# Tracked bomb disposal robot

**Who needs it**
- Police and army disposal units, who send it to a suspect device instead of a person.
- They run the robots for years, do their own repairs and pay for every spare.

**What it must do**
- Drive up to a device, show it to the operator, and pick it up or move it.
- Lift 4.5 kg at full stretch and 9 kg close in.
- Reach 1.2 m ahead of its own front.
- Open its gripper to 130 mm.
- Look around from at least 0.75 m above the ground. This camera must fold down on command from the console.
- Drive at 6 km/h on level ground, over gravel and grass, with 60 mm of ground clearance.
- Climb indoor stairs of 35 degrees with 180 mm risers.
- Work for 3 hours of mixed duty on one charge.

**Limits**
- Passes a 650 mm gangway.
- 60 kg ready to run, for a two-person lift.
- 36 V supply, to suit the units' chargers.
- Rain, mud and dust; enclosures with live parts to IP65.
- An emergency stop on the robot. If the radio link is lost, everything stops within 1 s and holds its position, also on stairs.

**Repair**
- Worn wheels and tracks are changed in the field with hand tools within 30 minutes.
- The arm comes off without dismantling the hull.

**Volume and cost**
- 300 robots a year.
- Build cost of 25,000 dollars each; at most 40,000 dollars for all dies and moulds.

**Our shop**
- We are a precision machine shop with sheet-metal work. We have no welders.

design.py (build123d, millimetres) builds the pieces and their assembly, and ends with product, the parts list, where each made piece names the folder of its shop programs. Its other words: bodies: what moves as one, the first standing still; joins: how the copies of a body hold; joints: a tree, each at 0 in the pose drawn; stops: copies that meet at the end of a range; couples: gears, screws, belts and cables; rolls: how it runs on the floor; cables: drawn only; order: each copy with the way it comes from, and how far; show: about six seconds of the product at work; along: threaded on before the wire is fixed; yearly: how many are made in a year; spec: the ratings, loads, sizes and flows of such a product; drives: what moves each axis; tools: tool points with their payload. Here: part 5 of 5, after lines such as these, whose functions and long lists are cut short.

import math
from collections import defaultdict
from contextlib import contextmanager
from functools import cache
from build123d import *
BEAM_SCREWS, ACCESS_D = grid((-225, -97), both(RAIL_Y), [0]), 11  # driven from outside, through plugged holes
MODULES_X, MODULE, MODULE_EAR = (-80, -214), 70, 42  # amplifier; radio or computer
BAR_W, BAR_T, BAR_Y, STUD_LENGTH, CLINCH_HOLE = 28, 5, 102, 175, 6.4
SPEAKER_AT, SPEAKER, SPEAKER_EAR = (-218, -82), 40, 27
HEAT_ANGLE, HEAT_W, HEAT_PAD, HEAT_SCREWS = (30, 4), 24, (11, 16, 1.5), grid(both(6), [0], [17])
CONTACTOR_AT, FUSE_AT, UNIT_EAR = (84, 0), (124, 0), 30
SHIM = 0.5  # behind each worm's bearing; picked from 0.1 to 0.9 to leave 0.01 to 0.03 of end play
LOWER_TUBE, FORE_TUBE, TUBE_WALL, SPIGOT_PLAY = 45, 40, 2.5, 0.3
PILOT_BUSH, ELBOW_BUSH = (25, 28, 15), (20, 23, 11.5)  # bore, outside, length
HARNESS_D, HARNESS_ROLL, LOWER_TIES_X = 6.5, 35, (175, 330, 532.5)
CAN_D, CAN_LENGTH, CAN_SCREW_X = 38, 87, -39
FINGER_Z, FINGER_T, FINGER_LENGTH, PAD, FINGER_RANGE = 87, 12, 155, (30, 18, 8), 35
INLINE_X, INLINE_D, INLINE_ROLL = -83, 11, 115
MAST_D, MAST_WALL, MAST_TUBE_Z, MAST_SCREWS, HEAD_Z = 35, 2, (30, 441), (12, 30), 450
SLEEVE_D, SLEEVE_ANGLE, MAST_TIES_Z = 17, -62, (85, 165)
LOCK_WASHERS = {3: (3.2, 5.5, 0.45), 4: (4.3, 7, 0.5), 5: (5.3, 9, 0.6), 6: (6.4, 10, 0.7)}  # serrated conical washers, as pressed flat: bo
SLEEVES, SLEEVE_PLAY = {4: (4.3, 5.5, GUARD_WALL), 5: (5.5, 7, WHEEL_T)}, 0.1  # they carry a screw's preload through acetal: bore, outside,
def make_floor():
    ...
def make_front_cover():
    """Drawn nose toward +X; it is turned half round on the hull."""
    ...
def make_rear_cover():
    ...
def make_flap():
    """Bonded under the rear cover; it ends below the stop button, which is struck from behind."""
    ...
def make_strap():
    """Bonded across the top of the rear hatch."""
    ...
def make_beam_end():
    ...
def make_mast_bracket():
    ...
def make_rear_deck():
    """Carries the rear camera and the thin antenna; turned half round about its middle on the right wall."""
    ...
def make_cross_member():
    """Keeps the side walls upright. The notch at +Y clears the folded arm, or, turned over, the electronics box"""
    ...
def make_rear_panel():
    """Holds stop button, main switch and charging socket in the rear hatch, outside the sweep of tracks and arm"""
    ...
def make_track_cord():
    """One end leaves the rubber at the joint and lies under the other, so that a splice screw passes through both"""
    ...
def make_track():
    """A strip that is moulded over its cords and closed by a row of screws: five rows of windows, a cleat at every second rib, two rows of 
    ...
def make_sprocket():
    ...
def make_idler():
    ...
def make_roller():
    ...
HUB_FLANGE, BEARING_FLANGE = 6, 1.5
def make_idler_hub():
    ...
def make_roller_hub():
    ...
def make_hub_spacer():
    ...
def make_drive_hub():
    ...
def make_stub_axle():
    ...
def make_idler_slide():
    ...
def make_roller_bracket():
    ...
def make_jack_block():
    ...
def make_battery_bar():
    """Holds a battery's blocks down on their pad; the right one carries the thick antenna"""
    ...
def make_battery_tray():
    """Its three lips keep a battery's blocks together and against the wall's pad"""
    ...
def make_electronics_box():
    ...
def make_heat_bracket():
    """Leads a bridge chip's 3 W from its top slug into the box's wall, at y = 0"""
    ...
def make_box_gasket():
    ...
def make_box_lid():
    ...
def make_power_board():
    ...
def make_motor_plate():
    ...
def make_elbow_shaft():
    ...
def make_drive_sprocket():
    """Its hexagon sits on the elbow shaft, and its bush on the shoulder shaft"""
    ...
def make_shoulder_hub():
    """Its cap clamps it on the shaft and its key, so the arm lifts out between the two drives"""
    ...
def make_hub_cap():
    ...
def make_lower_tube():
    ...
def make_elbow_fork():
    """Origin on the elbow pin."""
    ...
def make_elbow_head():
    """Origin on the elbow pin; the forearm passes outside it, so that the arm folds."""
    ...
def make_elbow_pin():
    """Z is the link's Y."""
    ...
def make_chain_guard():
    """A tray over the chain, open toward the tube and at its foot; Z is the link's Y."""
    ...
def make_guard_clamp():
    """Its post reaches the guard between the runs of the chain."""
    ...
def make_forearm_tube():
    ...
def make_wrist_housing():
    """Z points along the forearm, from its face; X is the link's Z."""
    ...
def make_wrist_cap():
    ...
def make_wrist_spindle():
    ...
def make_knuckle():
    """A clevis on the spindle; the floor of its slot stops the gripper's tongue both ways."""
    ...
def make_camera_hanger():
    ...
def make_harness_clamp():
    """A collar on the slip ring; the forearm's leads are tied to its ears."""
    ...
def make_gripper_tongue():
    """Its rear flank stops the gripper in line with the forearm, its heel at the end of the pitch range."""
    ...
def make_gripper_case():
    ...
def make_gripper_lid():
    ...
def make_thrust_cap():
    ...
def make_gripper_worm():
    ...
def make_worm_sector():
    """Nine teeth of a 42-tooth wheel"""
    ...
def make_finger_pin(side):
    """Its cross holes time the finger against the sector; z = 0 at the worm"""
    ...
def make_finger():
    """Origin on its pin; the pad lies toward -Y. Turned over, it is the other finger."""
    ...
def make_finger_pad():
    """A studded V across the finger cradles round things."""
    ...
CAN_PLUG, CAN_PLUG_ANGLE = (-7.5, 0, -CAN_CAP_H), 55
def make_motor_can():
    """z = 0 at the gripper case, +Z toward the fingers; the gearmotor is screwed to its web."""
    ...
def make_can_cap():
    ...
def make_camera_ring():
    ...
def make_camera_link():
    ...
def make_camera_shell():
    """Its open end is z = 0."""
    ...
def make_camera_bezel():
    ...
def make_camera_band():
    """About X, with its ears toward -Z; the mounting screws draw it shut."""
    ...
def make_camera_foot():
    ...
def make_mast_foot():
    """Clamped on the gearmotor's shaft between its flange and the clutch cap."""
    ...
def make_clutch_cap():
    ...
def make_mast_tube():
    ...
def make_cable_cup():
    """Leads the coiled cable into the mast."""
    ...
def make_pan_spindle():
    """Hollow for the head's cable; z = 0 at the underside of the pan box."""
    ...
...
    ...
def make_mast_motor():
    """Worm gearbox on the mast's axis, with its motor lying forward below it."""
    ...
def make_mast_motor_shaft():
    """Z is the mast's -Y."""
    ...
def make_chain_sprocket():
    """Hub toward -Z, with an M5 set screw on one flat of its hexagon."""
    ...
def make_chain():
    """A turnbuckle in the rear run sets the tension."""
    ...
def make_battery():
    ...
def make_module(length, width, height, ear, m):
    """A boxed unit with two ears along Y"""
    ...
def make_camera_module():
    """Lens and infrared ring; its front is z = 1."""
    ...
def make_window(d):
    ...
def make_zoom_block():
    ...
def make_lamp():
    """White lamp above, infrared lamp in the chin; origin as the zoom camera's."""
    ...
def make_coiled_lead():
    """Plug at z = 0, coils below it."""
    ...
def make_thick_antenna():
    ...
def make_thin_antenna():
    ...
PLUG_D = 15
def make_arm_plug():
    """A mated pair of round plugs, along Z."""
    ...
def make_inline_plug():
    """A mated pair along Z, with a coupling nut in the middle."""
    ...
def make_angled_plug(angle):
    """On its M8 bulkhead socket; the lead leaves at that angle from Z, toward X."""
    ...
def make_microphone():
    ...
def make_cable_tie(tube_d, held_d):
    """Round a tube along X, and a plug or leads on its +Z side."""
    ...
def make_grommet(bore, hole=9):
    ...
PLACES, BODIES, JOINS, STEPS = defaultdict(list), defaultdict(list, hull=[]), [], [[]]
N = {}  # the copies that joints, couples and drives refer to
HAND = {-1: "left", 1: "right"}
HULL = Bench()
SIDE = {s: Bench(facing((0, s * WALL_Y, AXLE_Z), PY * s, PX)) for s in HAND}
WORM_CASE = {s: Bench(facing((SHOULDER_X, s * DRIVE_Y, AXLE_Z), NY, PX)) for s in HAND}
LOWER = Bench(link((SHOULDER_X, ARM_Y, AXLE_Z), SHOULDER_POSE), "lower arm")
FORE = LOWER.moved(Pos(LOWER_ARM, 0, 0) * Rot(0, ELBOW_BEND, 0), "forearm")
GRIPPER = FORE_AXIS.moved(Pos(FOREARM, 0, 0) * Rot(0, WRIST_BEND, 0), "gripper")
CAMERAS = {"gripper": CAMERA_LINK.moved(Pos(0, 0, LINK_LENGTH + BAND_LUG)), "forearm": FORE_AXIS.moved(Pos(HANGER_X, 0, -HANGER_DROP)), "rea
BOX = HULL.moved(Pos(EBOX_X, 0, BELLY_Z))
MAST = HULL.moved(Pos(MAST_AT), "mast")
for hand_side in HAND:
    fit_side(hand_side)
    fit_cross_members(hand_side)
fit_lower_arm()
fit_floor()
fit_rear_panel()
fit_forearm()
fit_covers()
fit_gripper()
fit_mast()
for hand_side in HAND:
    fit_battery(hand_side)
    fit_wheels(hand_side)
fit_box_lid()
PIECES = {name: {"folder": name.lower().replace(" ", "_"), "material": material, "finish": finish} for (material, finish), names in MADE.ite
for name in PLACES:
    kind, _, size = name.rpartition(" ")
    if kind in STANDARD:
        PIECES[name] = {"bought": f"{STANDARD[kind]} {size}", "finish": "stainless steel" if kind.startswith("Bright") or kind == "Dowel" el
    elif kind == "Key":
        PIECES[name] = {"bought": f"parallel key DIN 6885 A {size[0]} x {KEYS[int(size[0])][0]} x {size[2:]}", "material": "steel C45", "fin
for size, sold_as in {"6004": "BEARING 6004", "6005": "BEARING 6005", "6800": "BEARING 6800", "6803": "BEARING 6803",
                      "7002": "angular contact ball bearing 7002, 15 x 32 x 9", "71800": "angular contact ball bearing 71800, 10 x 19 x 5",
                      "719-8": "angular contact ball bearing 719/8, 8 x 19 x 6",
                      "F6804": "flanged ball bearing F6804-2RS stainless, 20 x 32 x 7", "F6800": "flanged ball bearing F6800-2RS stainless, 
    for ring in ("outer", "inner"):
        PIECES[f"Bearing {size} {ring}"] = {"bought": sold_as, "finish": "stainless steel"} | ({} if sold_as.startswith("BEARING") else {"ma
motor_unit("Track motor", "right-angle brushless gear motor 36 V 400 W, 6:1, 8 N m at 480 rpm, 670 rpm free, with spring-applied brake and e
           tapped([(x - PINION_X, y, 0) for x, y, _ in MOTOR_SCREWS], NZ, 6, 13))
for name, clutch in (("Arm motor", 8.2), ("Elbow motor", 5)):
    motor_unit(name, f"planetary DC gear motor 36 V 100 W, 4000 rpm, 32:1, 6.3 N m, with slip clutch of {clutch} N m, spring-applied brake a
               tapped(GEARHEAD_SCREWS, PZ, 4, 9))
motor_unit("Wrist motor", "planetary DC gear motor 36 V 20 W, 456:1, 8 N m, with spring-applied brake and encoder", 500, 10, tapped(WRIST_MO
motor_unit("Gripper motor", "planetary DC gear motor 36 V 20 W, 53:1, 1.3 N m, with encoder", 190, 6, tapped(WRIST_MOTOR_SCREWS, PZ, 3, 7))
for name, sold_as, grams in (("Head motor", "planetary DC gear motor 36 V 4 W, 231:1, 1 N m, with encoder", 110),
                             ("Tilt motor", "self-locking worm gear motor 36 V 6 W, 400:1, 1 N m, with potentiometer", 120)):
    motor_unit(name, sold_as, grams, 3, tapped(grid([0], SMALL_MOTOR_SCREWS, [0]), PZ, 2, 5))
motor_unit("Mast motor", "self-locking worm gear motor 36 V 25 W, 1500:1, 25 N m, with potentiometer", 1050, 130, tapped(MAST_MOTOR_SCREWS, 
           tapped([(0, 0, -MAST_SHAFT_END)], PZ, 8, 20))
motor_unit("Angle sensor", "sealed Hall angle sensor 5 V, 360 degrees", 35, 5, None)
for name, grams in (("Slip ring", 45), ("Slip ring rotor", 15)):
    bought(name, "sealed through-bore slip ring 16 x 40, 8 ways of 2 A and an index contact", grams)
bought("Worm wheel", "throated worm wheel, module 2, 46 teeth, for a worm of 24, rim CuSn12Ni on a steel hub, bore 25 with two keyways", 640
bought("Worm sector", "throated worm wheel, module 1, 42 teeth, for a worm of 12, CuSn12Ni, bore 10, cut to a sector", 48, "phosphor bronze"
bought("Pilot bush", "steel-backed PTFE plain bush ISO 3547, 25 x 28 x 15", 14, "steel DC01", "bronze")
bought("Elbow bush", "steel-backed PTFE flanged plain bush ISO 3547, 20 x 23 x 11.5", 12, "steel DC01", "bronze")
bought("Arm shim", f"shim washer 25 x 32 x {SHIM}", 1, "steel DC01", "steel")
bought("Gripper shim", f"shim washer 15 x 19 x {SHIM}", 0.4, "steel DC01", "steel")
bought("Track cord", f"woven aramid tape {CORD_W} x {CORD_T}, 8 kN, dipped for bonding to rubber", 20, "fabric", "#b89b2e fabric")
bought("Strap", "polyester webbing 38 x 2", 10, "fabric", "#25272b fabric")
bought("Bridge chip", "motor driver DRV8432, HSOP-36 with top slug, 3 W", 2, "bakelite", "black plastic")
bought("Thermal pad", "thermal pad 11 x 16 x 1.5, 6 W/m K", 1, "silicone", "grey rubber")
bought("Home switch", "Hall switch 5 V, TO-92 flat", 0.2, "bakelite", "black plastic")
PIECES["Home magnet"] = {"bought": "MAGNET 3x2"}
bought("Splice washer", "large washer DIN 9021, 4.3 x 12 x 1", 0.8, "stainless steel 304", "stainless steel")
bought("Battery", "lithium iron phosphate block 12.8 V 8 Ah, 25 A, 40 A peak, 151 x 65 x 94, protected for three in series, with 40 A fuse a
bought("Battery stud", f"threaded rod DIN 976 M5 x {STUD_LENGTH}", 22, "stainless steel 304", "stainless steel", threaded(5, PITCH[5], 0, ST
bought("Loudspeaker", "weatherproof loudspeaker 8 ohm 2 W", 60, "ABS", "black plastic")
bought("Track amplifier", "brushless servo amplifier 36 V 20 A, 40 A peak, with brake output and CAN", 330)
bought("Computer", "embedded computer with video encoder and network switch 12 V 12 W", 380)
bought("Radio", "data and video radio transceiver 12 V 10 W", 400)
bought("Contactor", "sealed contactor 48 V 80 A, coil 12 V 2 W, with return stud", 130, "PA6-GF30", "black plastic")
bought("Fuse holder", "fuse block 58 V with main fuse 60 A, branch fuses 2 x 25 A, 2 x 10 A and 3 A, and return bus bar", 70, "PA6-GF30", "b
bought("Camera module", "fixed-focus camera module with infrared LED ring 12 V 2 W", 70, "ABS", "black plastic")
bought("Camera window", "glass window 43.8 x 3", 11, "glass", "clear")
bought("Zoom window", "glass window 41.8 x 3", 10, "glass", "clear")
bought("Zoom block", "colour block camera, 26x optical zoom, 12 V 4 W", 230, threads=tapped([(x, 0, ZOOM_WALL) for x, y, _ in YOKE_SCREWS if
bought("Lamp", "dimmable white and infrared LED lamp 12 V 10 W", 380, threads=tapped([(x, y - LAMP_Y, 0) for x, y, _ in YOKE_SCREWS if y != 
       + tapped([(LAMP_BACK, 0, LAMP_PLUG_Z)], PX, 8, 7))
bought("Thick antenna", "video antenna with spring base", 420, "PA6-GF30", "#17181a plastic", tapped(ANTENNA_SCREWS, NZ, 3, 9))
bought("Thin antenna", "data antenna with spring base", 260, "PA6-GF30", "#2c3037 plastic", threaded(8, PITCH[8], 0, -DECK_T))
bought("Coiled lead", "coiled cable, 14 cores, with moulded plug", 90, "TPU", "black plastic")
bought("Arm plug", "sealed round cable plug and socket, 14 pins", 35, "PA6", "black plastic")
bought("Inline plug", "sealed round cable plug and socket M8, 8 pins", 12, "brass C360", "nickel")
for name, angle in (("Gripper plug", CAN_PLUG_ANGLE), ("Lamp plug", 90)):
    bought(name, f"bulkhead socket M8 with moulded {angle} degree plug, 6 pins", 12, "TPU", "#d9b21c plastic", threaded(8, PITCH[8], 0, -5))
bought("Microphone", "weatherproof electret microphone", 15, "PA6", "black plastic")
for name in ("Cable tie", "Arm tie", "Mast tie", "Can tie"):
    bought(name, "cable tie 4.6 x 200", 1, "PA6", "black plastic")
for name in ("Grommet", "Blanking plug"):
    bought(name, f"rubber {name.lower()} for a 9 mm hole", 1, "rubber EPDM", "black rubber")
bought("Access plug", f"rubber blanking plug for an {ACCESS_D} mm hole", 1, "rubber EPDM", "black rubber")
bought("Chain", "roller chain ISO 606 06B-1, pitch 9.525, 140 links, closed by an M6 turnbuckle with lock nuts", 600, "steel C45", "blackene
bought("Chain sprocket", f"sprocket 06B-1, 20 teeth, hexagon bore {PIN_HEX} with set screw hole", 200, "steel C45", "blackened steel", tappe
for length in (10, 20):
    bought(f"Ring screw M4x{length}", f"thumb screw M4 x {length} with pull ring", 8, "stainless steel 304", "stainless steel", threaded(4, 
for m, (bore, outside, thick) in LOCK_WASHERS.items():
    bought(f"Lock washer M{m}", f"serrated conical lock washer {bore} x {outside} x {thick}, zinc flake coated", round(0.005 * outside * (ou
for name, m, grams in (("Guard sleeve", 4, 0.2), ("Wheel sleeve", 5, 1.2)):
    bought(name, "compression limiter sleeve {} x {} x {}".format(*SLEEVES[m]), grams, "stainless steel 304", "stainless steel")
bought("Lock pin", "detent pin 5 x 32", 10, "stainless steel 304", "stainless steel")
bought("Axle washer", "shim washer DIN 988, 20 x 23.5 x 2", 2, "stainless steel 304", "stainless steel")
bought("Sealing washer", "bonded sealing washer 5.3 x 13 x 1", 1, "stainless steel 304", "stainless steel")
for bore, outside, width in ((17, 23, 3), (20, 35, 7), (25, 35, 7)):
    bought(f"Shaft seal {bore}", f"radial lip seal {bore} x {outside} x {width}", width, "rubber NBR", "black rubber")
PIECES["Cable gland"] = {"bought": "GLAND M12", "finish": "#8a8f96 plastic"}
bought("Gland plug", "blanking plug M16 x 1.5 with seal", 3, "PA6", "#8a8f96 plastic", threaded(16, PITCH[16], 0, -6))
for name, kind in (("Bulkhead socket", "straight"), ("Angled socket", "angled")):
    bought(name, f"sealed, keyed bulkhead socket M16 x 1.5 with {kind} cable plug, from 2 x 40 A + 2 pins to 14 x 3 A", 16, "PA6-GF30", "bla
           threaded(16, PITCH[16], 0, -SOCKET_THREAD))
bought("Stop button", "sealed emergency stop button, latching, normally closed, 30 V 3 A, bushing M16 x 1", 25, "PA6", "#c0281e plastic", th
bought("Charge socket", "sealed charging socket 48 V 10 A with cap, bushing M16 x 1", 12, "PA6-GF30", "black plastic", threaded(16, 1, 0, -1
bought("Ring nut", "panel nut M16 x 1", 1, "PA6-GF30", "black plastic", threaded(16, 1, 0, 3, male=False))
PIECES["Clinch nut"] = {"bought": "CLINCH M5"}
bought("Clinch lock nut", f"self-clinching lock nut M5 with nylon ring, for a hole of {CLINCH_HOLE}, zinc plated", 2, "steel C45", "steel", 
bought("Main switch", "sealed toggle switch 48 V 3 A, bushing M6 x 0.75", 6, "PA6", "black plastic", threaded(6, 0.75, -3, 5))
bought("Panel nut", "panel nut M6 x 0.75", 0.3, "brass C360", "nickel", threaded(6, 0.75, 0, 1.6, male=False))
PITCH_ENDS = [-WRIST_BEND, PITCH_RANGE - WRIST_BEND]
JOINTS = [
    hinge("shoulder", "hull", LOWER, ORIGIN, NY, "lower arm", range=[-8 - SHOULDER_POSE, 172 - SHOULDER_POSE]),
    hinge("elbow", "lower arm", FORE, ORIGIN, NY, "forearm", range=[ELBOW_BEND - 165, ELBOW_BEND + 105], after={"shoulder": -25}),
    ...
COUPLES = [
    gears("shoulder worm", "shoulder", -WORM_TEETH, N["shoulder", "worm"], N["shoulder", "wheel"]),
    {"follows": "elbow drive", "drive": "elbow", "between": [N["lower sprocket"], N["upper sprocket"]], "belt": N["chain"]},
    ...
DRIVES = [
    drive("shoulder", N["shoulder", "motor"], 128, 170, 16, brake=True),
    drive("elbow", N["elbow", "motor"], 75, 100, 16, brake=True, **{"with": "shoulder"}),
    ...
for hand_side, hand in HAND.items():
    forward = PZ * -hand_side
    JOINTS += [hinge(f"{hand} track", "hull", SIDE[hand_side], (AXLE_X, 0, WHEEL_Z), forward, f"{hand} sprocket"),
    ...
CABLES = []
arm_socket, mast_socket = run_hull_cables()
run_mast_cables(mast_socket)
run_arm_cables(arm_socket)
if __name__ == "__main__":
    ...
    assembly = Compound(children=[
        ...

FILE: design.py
        *[place * make_grommet(0, ACCESS_D) for place in PLACES["Access plug"]],  # Access plug
        *[place * make_bulkhead_socket(False) for place in PLACES["Bulkhead socket"]],  # Bulkhead socket
        *[place * make_bulkhead_socket(True) for place in PLACES["Angled socket"]],  # Angled socket
        *[place * make_beam_end() for place in PLACES["Beam end"]],  # Beam end
        *[place * make_jack_block() for place in PLACES["Jack block"]],  # Jack block
        *[place * make_idler_slide() for place in PLACES["Idler slide"]],  # Idler slide
        *[place * make_stub_axle() for place in PLACES["Stub axle"]],  # Stub axle
        *[place * make_roller_bracket() for place in PLACES["Roller bracket"]],  # Roller bracket
        *[place * make_motor_plate() for place in PLACES["Motor plate"]],  # Motor plate
        *[place * make_arm_motor() for place in PLACES["Arm motor"]],  # Arm motor
        *[place * make_arm_motor_shaft() for place in PLACES["Arm motor shaft"]],  # Arm motor shaft
        *[place * make_arm_motor() for place in PLACES["Elbow motor"]],  # Elbow motor
        *[place * make_arm_motor_shaft() for place in PLACES["Elbow motor shaft"]],  # Elbow motor shaft
        *[place * make_mast_bracket() for place in PLACES["Mast bracket"]],  # Mast bracket
        *[place * make_mast_motor() for place in PLACES["Mast motor"]],  # Mast motor
        *[place * make_mast_motor_shaft() for place in PLACES["Mast motor shaft"]],  # Mast motor shaft
        *[place * make_cross_member() for place in PLACES["Cross member"]],  # Cross member
        *[place * make_shoulder_hub() for place in PLACES["Shoulder hub"]],  # Shoulder hub
        *[place * make_hub_cap() for place in PLACES["Hub cap"]],  # Hub cap
        *[place * make_lower_tube() for place in PLACES["Lower tube"]],  # Lower tube
        *[place * make_guard_clamp() for place in PLACES["Guard clamp"]],  # Guard clamp
        *[place * make_elbow_fork() for place in PLACES["Elbow fork"]],  # Elbow fork
        *[place * make_bush(*ELBOW_BUSH, BEARING_FLANGE) for place in PLACES["Elbow bush"]],  # Elbow bush
        *[place * make_cable_tie(LOWER_TUBE, 2 * HARNESS_D) for place in PLACES["Arm tie"]],  # Arm tie
        *[place * make_chain_sprocket() for place in PLACES["Chain sprocket"]],  # Chain sprocket
        *[place * make_elbow_shaft() for place in PLACES["Elbow shaft"]],  # Elbow shaft
        *[place * make_drive_sprocket() for place in PLACES["Drive sprocket"]],  # Drive sprocket
        *[place * make_bush(*PILOT_BUSH) for place in PLACES["Pilot bush"]],  # Pilot bush
        *[place * make_module(MODULE, MODULE, 45, MODULE_EAR, 4) for place in PLACES["Radio"]],  # Radio
        *[place * make_gland_plug() for place in PLACES["Gland plug"]],  # Gland plug
        *[place * make_rear_deck() for place in PLACES["Rear deck"]],  # Rear deck
        *[place * make_camera_foot() for place in PLACES["Camera foot"]],  # Camera foot
        *[place * make_camera_shell() for place in PLACES["Camera shell"]],  # Camera shell
        *[place * make_camera_module() for place in PLACES["Camera module"]],  # Camera module
        *[place * make_camera_bezel() for place in PLACES["Camera bezel"]],  # Camera bezel
        *[place * make_window(43.8) for place in PLACES["Camera window"]],  # Camera window
        *[place * make_camera_band() for place in PLACES["Camera band"]],  # Camera band
        *[place * make_thin_antenna() for place in PLACES["Thin antenna"]],  # Thin antenna
        *[place * make_floor() for place in PLACES["Floor"]],  # Floor
        *[place * make_battery_tray() for place in PLACES["Battery tray"]],  # Battery tray
        *[place * make_electronics_box() for place in PLACES["Electronics box"]],  # Electronics box
        *[place * make_power_board() for place in PLACES["Power board"]],  # Power board
        *[place * make_bridge_chip() for place in PLACES["Bridge chip"]],  # Bridge chip
        *[place * make_block(*HEAT_PAD) for place in PLACES["Thermal pad"]],  # Thermal pad
        *[place * make_heat_bracket() for place in PLACES["Heat bracket"]],  # Heat bracket
        *[place * make_module(44, 46, 30, UNIT_EAR, 3) for place in PLACES["Contactor"]],  # Contactor
        *[place * make_module(22, 46, 24, UNIT_EAR, 3) for place in PLACES["Fuse holder"]],  # Fuse holder
        *[place * make_box_gasket() for place in PLACES["Box gasket"]],  # Box gasket
        *[place * make_box_lid() for place in PLACES["Box lid"]],  # Box lid
        *[place * make_toggle_switch() for place in PLACES["Main switch"]],  # Main switch
        *[place * make_panel_nut() for place in PLACES["Panel nut"]],  # Panel nut
        *[place * make_rear_panel() for place in PLACES["Rear panel"]],  # Rear panel
        *[place * make_stop_button() for place in PLACES["Stop button"]],  # Stop button
        *[place * make_charge_socket() for place in PLACES["Charge socket"]],  # Charge socket
        *[place * make_ring_nut() for place in PLACES["Ring nut"]],  # Ring nut
        *[place * make_module(SPEAKER, SPEAKER, 20, SPEAKER_EAR, 5) for place in PLACES["Loudspeaker"]],  # Loudspeaker
        *[place * make_dowel(5, STUD_LENGTH) for place in PLACES["Battery stud"]],  # Battery stud
        *[place * make_elbow_head() for place in PLACES["Elbow head"]],  # Elbow head
        *[place * make_forearm_tube() for place in PLACES["Forearm tube"]],  # Forearm tube
        *[place * make_camera_hanger() for place in PLACES["Camera hanger"]],  # Camera hanger
        *[place * make_grommet(5) for place in PLACES["Grommet"]],  # Grommet
        *[place * make_wrist_housing() for place in PLACES["Wrist housing"]],  # Wrist housing
        *[place * make_wrist_motor() for place in PLACES["Wrist motor"]],  # Wrist motor
        *[place * make_wrist_motor_shaft() for place in PLACES["Wrist motor shaft"]],  # Wrist motor shaft
        *[place * make_wrist_spindle() for place in PLACES["Wrist spindle"]],  # Wrist spindle
        *[place * make_wrist_cap() for place in PLACES["Wrist cap"]],  # Wrist cap
        *[place * make_slip_ring() for place in PLACES["Slip ring"]],  # Slip ring
        *[place * make_slip_ring_rotor() for place in PLACES["Slip ring rotor"]],  # Slip ring rotor
        *[place * make_knuckle() for place in PLACES["Knuckle"]],  # Knuckle
        *[place * make_harness_clamp() for place in PLACES["Harness clamp"]],  # Harness clamp
        *[place * make_elbow_pin() for place in PLACES["Elbow pin"]],  # Elbow pin
        *[place * make_chain() for place in PLACES["Chain"]],  # Chain
        *[place * make_chain_guard() for place in PLACES["Chain guard"]],  # Chain guard
        *[place * make_arm_plug() for place in PLACES["Arm plug"]],  # Arm plug
        *[place * make_cable_tie(FORE_TUBE, PLUG_D) for place in PLACES["Cable tie"]],  # Cable tie
        *[place * make_microphone() for place in PLACES["Microphone"]],  # Microphone
        *[place * make_front_cover() for place in PLACES["Front cover"]],  # Front cover
        *[place * make_rear_cover() for place in PLACES["Rear cover"]],  # Rear cover
        *[place * make_flap() for place in PLACES["Flap"]],  # Flap
        *[place * make_strap() for place in PLACES["Strap"]],  # Strap
        *[place * make_gripper_case() for place in PLACES["Gripper case"]],  # Gripper case
        *[place * make_gripper_worm() for place in PLACES["Gripper worm"]],  # Gripper worm
        *[place * make_thrust_cap() for place in PLACES["Thrust cap"]],  # Thrust cap
        *[place * make_ring(15, 18.9, SHIM) for place in PLACES["Gripper shim"]],  # Gripper shim
        *[place * make_finger_pin(-1) for place in PLACES["Right finger pin"]],  # Right finger pin
        *[place * make_worm_sector() for place in PLACES["Worm sector"]],  # Worm sector
        *[place * make_finger_pin(1) for place in PLACES["Left finger pin"]],  # Left finger pin
        *[place * make_gripper_lid() for place in PLACES["Gripper lid"]],  # Gripper lid
        *[place * make_finger() for place in PLACES["Finger"]],  # Finger
        *[place * make_finger_pad() for place in PLACES["Finger pad"]],  # Finger pad
        *[place * make_motor_can() for place in PLACES["Motor can"]],  # Motor can
        *[place * make_gripper_motor() for place in PLACES["Gripper motor"]],  # Gripper motor
        *[place * make_gripper_motor_shaft() for place in PLACES["Gripper motor shaft"]],  # Gripper motor shaft
        *[place * make_can_cap() for place in PLACES["Can cap"]],  # Can cap
        *[place * make_angled_plug(CAN_PLUG_ANGLE) for place in PLACES["Gripper plug"]],  # Gripper plug
        *[place * make_inline_plug() for place in PLACES["Inline plug"]],  # Inline plug
        *[place * make_cable_tie(CAN_D, INLINE_D) for place in PLACES["Can tie"]],  # Can tie
        *[place * make_camera_ring() for place in PLACES["Camera ring"]],  # Camera ring
        *[place * make_camera_link() for place in PLACES["Camera link"]],  # Camera link
        *[place * make_gripper_tongue() for place in PLACES["Gripper tongue"]],  # Gripper tongue
        *[place * make_mast_foot() for place in PLACES["Mast foot"]],  # Mast foot
        *[place * make_mast_tube() for place in PLACES["Mast tube"]],  # Mast tube
        *[place * make_pan_box() for place in PLACES["Pan box"]],  # Pan box
        *[place * make_pan_spacer() for place in PLACES["Pan spacer"]],  # Pan spacer
        *[place * make_pan_gear() for place in PLACES["Pan gear"]],  # Pan gear
        *[place * make_pan_spindle() for place in PLACES["Pan spindle"]],  # Pan spindle
        *[place * make_tilt_gear() for place in PLACES["Tilt gear"]],  # Tilt gear
        *[place * make_tilt_cover() for place in PLACES["Tilt cover"]],  # Tilt cover
        *[place * make_head_motor() for place in PLACES["Head motor"]],  # Head motor
        *[place * make_head_motor_shaft() for place in PLACES["Head motor shaft"]],  # Head motor shaft
        *[place * make_tilt_motor() for place in PLACES["Tilt motor"]],  # Tilt motor
        *[place * make_head_motor_shaft() for place in PLACES["Tilt motor shaft"]],  # Tilt motor shaft
        *[place * make_block(4, 3, 1.5) for place in PLACES["Home switch"]],  # Home switch
        *[place * make_dowel(3, 2) for place in PLACES["Home magnet"]],  # Home magnet
        *[place * make_head_pinion() for place in PLACES["Head pinion"]],  # Head pinion
        *[place * make_yoke() for place in PLACES["Yoke"]],  # Yoke
        *[place * make_zoom_housing() for place in PLACES["Zoom housing"]],  # Zoom housing
        *[place * make_zoom_block() for place in PLACES["Zoom block"]],  # Zoom block
        *[place * make_zoom_front() for place in PLACES["Zoom front"]],  # Zoom front
        *[place * make_window(41.8) for place in PLACES["Zoom window"]],  # Zoom window
        *[place * make_zoom_back() for place in PLACES["Zoom back"]],  # Zoom back
        *[place * make_lamp() for place in PLACES["Lamp"]],  # Lamp
        *[place * make_angled_plug(90) for place in PLACES["Lamp plug"]],  # Lamp plug
        *[place * make_tilt_shaft() for place in PLACES["Tilt shaft"]],  # Tilt shaft
        *[place * make_pan_cover() for place in PLACES["Pan cover"]],  # Pan cover
        *[place * make_cable_cup() for place in PLACES["Cable cup"]],  # Cable cup
        *[place * make_grommet(0) for place in PLACES["Blanking plug"]],  # Blanking plug
        *[place * make_coiled_lead() for place in PLACES["Coiled lead"]],  # Coiled lead
        *[place * make_cable_tie(MAST_D, SLEEVE_D) for place in PLACES["Mast tie"]],  # Mast tie
        *[place * make_clutch_cap() for place in PLACES["Clutch cap"]],  # Clutch cap
        *[place * make_battery() for place in PLACES["Battery"]],  # Battery
        *[place * make_battery_bar() for place in PLACES["Battery bar"]],  # Battery bar
        *[place * make_idler_hub() for place in PLACES["Idler hub"]],  # Idler hub
        *[place * make_idler() for place in PLACES["Idler"]],  # Idler
        *[place * make_hub_spacer() for place in PLACES["Hub spacer"]],  # Hub spacer
        *[place * make_lock_pin() for place in PLACES["Lock pin"]],  # Lock pin
        *[place * make_roller_hub() for place in PLACES["Roller hub"]],  # Roller hub
        *[place * make_roller() for place in PLACES["Roller"]],  # Roller
        *[place * make_drive_hub() for place in PLACES["Drive hub"]],  # Drive hub
        *[place * make_sprocket() for place in PLACES["Sprocket"]],  # Sprocket
        *[place * make_track() for place in PLACES["Track"]],  # Track
        *[place * make_track_cord() for place in PLACES["Track cord"]],  # Track cord
        *[place * make_ring(4.3, 12, 1) for place in PLACES["Splice washer"]],  # Splice washer
        *[place * make_thick_antenna() for place in PLACES["Thick antenna"]],  # Thick antenna
        *[place * make_ring(20.1, 23.5, 2) for place in PLACES["Axle washer"]],  # Axle washer
        *[place * make_bearing_ring(False, 20, 42, 12) for place in PLACES["Bearing 6004 inner"]],  # Bearing 6004 inner
        *[place * make_bearing_ring(True, 20, 42, 12) for place in PLACES["Bearing 6004 outer"]],  # Bearing 6004 outer
        *[place * make_bearing_ring(False, 25, 47, 12) for place in PLACES["Bearing 6005 inner"]],  # Bearing 6005 inner
        *[place * make_bearing_ring(True, 25, 47, 12) for place in PLACES["Bearing 6005 outer"]],  # Bearing 6005 outer
        *[place * make_bearing_ring(False, 10, 19, 5) for place in PLACES["Bearing 6800 inner"]],  # Bearing 6800 inner
        *[place * make_bearing_ring(True, 10, 19, 5) for place in PLACES["Bearing 6800 outer"]],  # Bearing 6800 outer
        *[place * make_bearing_ring(False, 17, 26, 5) for place in PLACES["Bearing 6803 inner"]],  # Bearing 6803 inner
        *[place * make_bearing_ring(True, 17, 26, 5) for place in PLACES["Bearing 6803 outer"]],  # Bearing 6803 outer
        *[place * make_bearing_ring(False, 15, 32, 9) for place in PLACES["Bearing 7002 inner"]],  # Bearing 7002 inner
        *[place * make_bearing_ring(True, 15, 32, 9) for place in PLACES["Bearing 7002 outer"]],  # Bearing 7002 outer
        *[place * make_bearing_ring(False, 10, 19, 5) for place in PLACES["Bearing 71800 inner"]],  # Bearing 71800 inner
        *[place * make_bearing_ring(True, 10, 19, 5) for place in PLACES["Bearing 71800 outer"]],  # Bearing 71800 outer
        *[place * make_bearing_ring(False, 8, 19, 6) for place in PLACES["Bearing 719-8 inner"]],  # Bearing 719-8 inner
        *[place * make_bearing_ring(True, 8, 19, 6) for place in PLACES["Bearing 719-8 outer"]],  # Bearing 719-8 outer
        *[place * make_bearing_ring(False, 10, 19, 5, 1) for place in PLACES["Bearing F6800 inner"]],  # Bearing F6800 inner
        *[place * make_bearing_ring(True, 10, 19, 5, 1) for place in PLACES["Bearing F6800 outer"]],  # Bearing F6800 outer
        *[place * make_bearing_ring(False, 20, 32, 7, BEARING_FLANGE) for place in PLACES["Bearing F6804 inner"]],  # Bearing F6804 inner
        *[place * make_bearing_ring(True, 20, 32, 7, BEARING_FLANGE) for place in PLACES["Bearing F6804 outer"]],  # Bearing F6804 outer
        *[place * make_clinch_nut() for place in PLACES["Clinch nut"]],  # Clinch nut
        *[place * make_clinch_lock_nut() for place in PLACES["Clinch lock nut"]],  # Clinch lock nut
        *[place * make_lock_nut(4, 7, 3.8) for place in PLACES["Lock nut M4"]],  # Lock nut M4
        *[place * make_lock_nut(5, 8, 4.7) for place in PLACES["Lock nut M5"]],  # Lock nut M5
        *[place * make_ring(*LOCK_WASHERS[3]) for place in PLACES["Lock washer M3"]],  # Lock washer M3
        *[place * make_ring(*LOCK_WASHERS[4]) for place in PLACES["Lock washer M4"]],  # Lock washer M4
        *[place * make_ring(*LOCK_WASHERS[5]) for place in PLACES["Lock washer M5"]],  # Lock washer M5
        *[place * make_ring(*LOCK_WASHERS[6]) for place in PLACES["Lock washer M6"]],  # Lock washer M6
        *[place * make_ring(*SLEEVES[4]) for place in PLACES["Guard sleeve"]],  # Guard sleeve
        *[place * make_ring(*SLEEVES[5]) for place in PLACES["Wheel sleeve"]],  # Wheel sleeve
        *[place * make_ring(5.3, 13, 1) for place in PLACES["Sealing washer"]],  # Sealing washer
        *[place * make_ring(17, 23, 3) for place in PLACES["Shaft seal 17"]],  # Shaft seal 17
        *[place * make_ring(20, 35, 7) for place in PLACES["Shaft seal 20"]],  # Shaft seal 20
        *[place * make_ring(25, 35, 7) for place in PLACES["Shaft seal 25"]],  # Shaft seal 25
        *[place * make_ring(5.3, 10, 1) for place in PLACES["Washer M5"]],  # Washer M5
        *[place * make_cap_screw(8, 35) for place in PLACES["Bright cap screw M8x35"]],  # Bright cap screw M8x35
        *[place * make_button_screw(4, 16) for place in PLACES["Bright screw M4x16"]],  # Bright screw M4x16
        *[place * make_button_screw(4, 20) for place in PLACES["Bright screw M4x20"]],  # Bright screw M4x20
        *[place * make_button_screw(5, 25) for place in PLACES["Bright screw M5x25"]],  # Bright screw M5x25
        *[place * make_button_screw(5, 12) for place in PLACES["Bright screw M5x12"]],  # Bright screw M5x12
        *[place * make_button_screw(6, 16) for place in PLACES["Bright screw M6x16"]],  # Bright screw M6x16
        *[place * make_button_screw(6, 35) for place in PLACES["Bright screw M6x35"]],  # Bright screw M6x35
        *[place * make_button_screw(3, 12) for place in PLACES["Button screw M3x12"]],  # Button screw M3x12
        *[place * make_button_screw(3, 35) for place in PLACES["Button screw M3x35"]],  # Button screw M3x35
        *[place * make_button_screw(3, 6) for place in PLACES["Button screw M3x6"]],  # Button screw M3x6
        *[place * make_button_screw(3, 8) for place in PLACES["Button screw M3x8"]],  # Button screw M3x8
        *[place * make_button_screw(4, 10) for place in PLACES["Button screw M4x10"]],  # Button screw M4x10
        *[place * make_button_screw(4, 12) for place in PLACES["Button screw M4x12"]],  # Button screw M4x12
        *[place * make_button_screw(4, 16) for place in PLACES["Button screw M4x16"]],  # Button screw M4x16
        *[place * make_button_screw(4, 20) for place in PLACES["Button screw M4x20"]],  # Button screw M4x20
        *[place * make_button_screw(4, 8) for place in PLACES["Button screw M4x8"]],  # Button screw M4x8
        *[place * make_button_screw(5, 10) for place in PLACES["Button screw M5x10"]],  # Button screw M5x10
        *[place * make_button_screw(5, 12) for place in PLACES["Button screw M5x12"]],  # Button screw M5x12
        *[place * make_button_screw(5, 14) for place in PLACES["Button screw M5x14"]],  # Button screw M5x14
        *[place * make_button_screw(5, 16) for place in PLACES["Button screw M5x16"]],  # Button screw M5x16
        *[place * make_button_screw(5, 20) for place in PLACES["Button screw M5x20"]],  # Button screw M5x20
        *[place * make_button_screw(6, 12) for place in PLACES["Button screw M6x12"]],  # Button screw M6x12
        *[place * make_button_screw(6, 16) for place in PLACES["Button screw M6x16"]],  # Button screw M6x16
        *[place * make_button_screw(6, 25) for place in PLACES["Button screw M6x25"]],  # Button screw M6x25
        *[place * make_button_screw(8, 30) for place in PLACES["Button screw M8x30"]],  # Button screw M8x30
        *[place * make_cap_screw(2, 6) for place in PLACES["Cap screw M2x6"]],  # Cap screw M2x6
        *[place * make_cap_screw(3, 10) for place in PLACES["Cap screw M3x10"]],  # Cap screw M3x10
        *[place * make_cap_screw(3, 12) for place in PLACES["Cap screw M3x12"]],  # Cap screw M3x12
        *[place * make_cap_screw(3, 8) for place in PLACES["Cap screw M3x8"]],  # Cap screw M3x8
        *[place * make_cap_screw(4, 12) for place in PLACES["Cap screw M4x12"]],  # Cap screw M4x12
        *[place * make_cap_screw(4, 16) for place in PLACES["Cap screw M4x16"]],  # Cap screw M4x16
        *[place * make_cap_screw(4, 20) for place in PLACES["Cap screw M4x20"]],  # Cap screw M4x20
        *[place * make_cap_screw(5, 10) for place in PLACES["Cap screw M5x10"]],  # Cap screw M5x10
        *[place * make_cap_screw(6, 20) for place in PLACES["Cap screw M6x20"]],  # Cap screw M6x20
        *[place * make_cap_screw(6, 30) for place in PLACES["Cap screw M6x30"]],  # Cap screw M6x30
        *[place * make_cap_screw(6, 35) for place in PLACES["Cap screw M6x35"]],  # Cap screw M6x35
        *[place * make_cap_screw(6, 40) for place in PLACES["Cap screw M6x40"]],  # Cap screw M6x40
        *[place * make_countersunk_screw(3, 12) for place in PLACES["Countersunk screw M3x12"]],  # Countersunk screw M3x12
        *[place * make_countersunk_screw(4, 10) for place in PLACES["Countersunk screw M4x10"]],  # Countersunk screw M4x10
        *[place * make_countersunk_screw(4, 12) for place in PLACES["Countersunk screw M4x12"]],  # Countersunk screw M4x12
        *[place * make_dowel(3, 8) for place in PLACES["Dowel 3x8"]],  # Dowel 3x8
        *[place * make_dowel(4, 18) for place in PLACES["Dowel 4x18"]],  # Dowel 4x18
        *[place * make_dowel(6, 16) for place in PLACES["Dowel 6x16"]],  # Dowel 6x16
        *[place * make_dowel(8, 40) for place in PLACES["Dowel 8x40"]],  # Dowel 8x40
        *[place * make_key(8, 16) for place in PLACES["Key 8x16"]],  # Key 8x16
        *[place * make_key(8, 32) for place in PLACES["Key 8x32"]],  # Key 8x32
        *[place * make_key(8, 40) for place in PLACES["Key 8x40"]],  # Key 8x40
        *[place * make_ring_screw(4, 10) for place in PLACES["Ring screw M4x10"]],  # Ring screw M4x10
        *[place * make_ring_screw(4, 20) for place in PLACES["Ring screw M4x20"]],  # Ring screw M4x20
        *[place * make_set_screw(4, 5) for place in PLACES["Set screw M4x5"]],  # Set screw M4x5
        *[place * make_set_screw(4, 6) for place in PLACES["Set screw M4x6"]],  # Set screw M4x6
        *[place * make_set_screw(5, 10) for place in PLACES["Set screw M5x10"]],  # Set screw M5x10
        *[place * make_set_screw(5, 20) for place in PLACES["Set screw M5x20"]],  # Set screw M5x20
        *[place * make_set_screw(5, 8) for place in PLACES["Set screw M5x8"]],  # Set screw M5x8
    ])

product = {
    "name": "Tracked bomb disposal robot",
    "yearly": 300,
    "pieces": PIECES,
    "bodies": BODIES,
    "joins": JOINS,
    "joints": JOINTS,
    "stops": [{"joint": "wrist pitch", "at": end, "between": [N["tongue"], N["knuckle"]]} for end in PITCH_ENDS],
    "couples": COUPLES,
    "rolls": {"along": [-1, 0, 0], "wheels": [[f"{hand} track", N[hand, "sprocket"]] for hand in HAND.values()], "driven_by": "left track"},
    "drives": DRIVES,
    "tools": [{"on": N["left finger", "pad"], "at": GRIPPER.at(FINGER_LENGTH - PAD[0] / 2, 0, FINGER_Z), "payload_kg": 4.5}],  # at full stretch; 9 kg close in
    "cables": CABLES,
    # "wound": the chain and the tracks are laid round their wheels and closed there; a track brings its cords with it.
    "order": STEPS[0],
    "show": [
        {"move": {"left track": 150, "right track": 150, "pan": 35, "fingers": 30}, "seconds": 1.2},
        {"move": {"shoulder": -17, "elbow": 12, "pan": 0, "tilt": -10}, "seconds": 1.1},
        {"move": {"fingers": 2}, "seconds": 0.6},
        {"move": {"shoulder": 30, "elbow": 15, "tilt": 30}, "seconds": 1.3},
        {"move": {"wrist": 170, "pan": -40}, "seconds": 1},
        {"move": {"wrist": 0, "mast": 20, "pan": 0, "left track": 0, "right track": 0}, "seconds": 1.3},
    ],
    "spec": {"grams": 60000, "size": [None, 572, None], "volts": 36, "run_hours": 3},
}
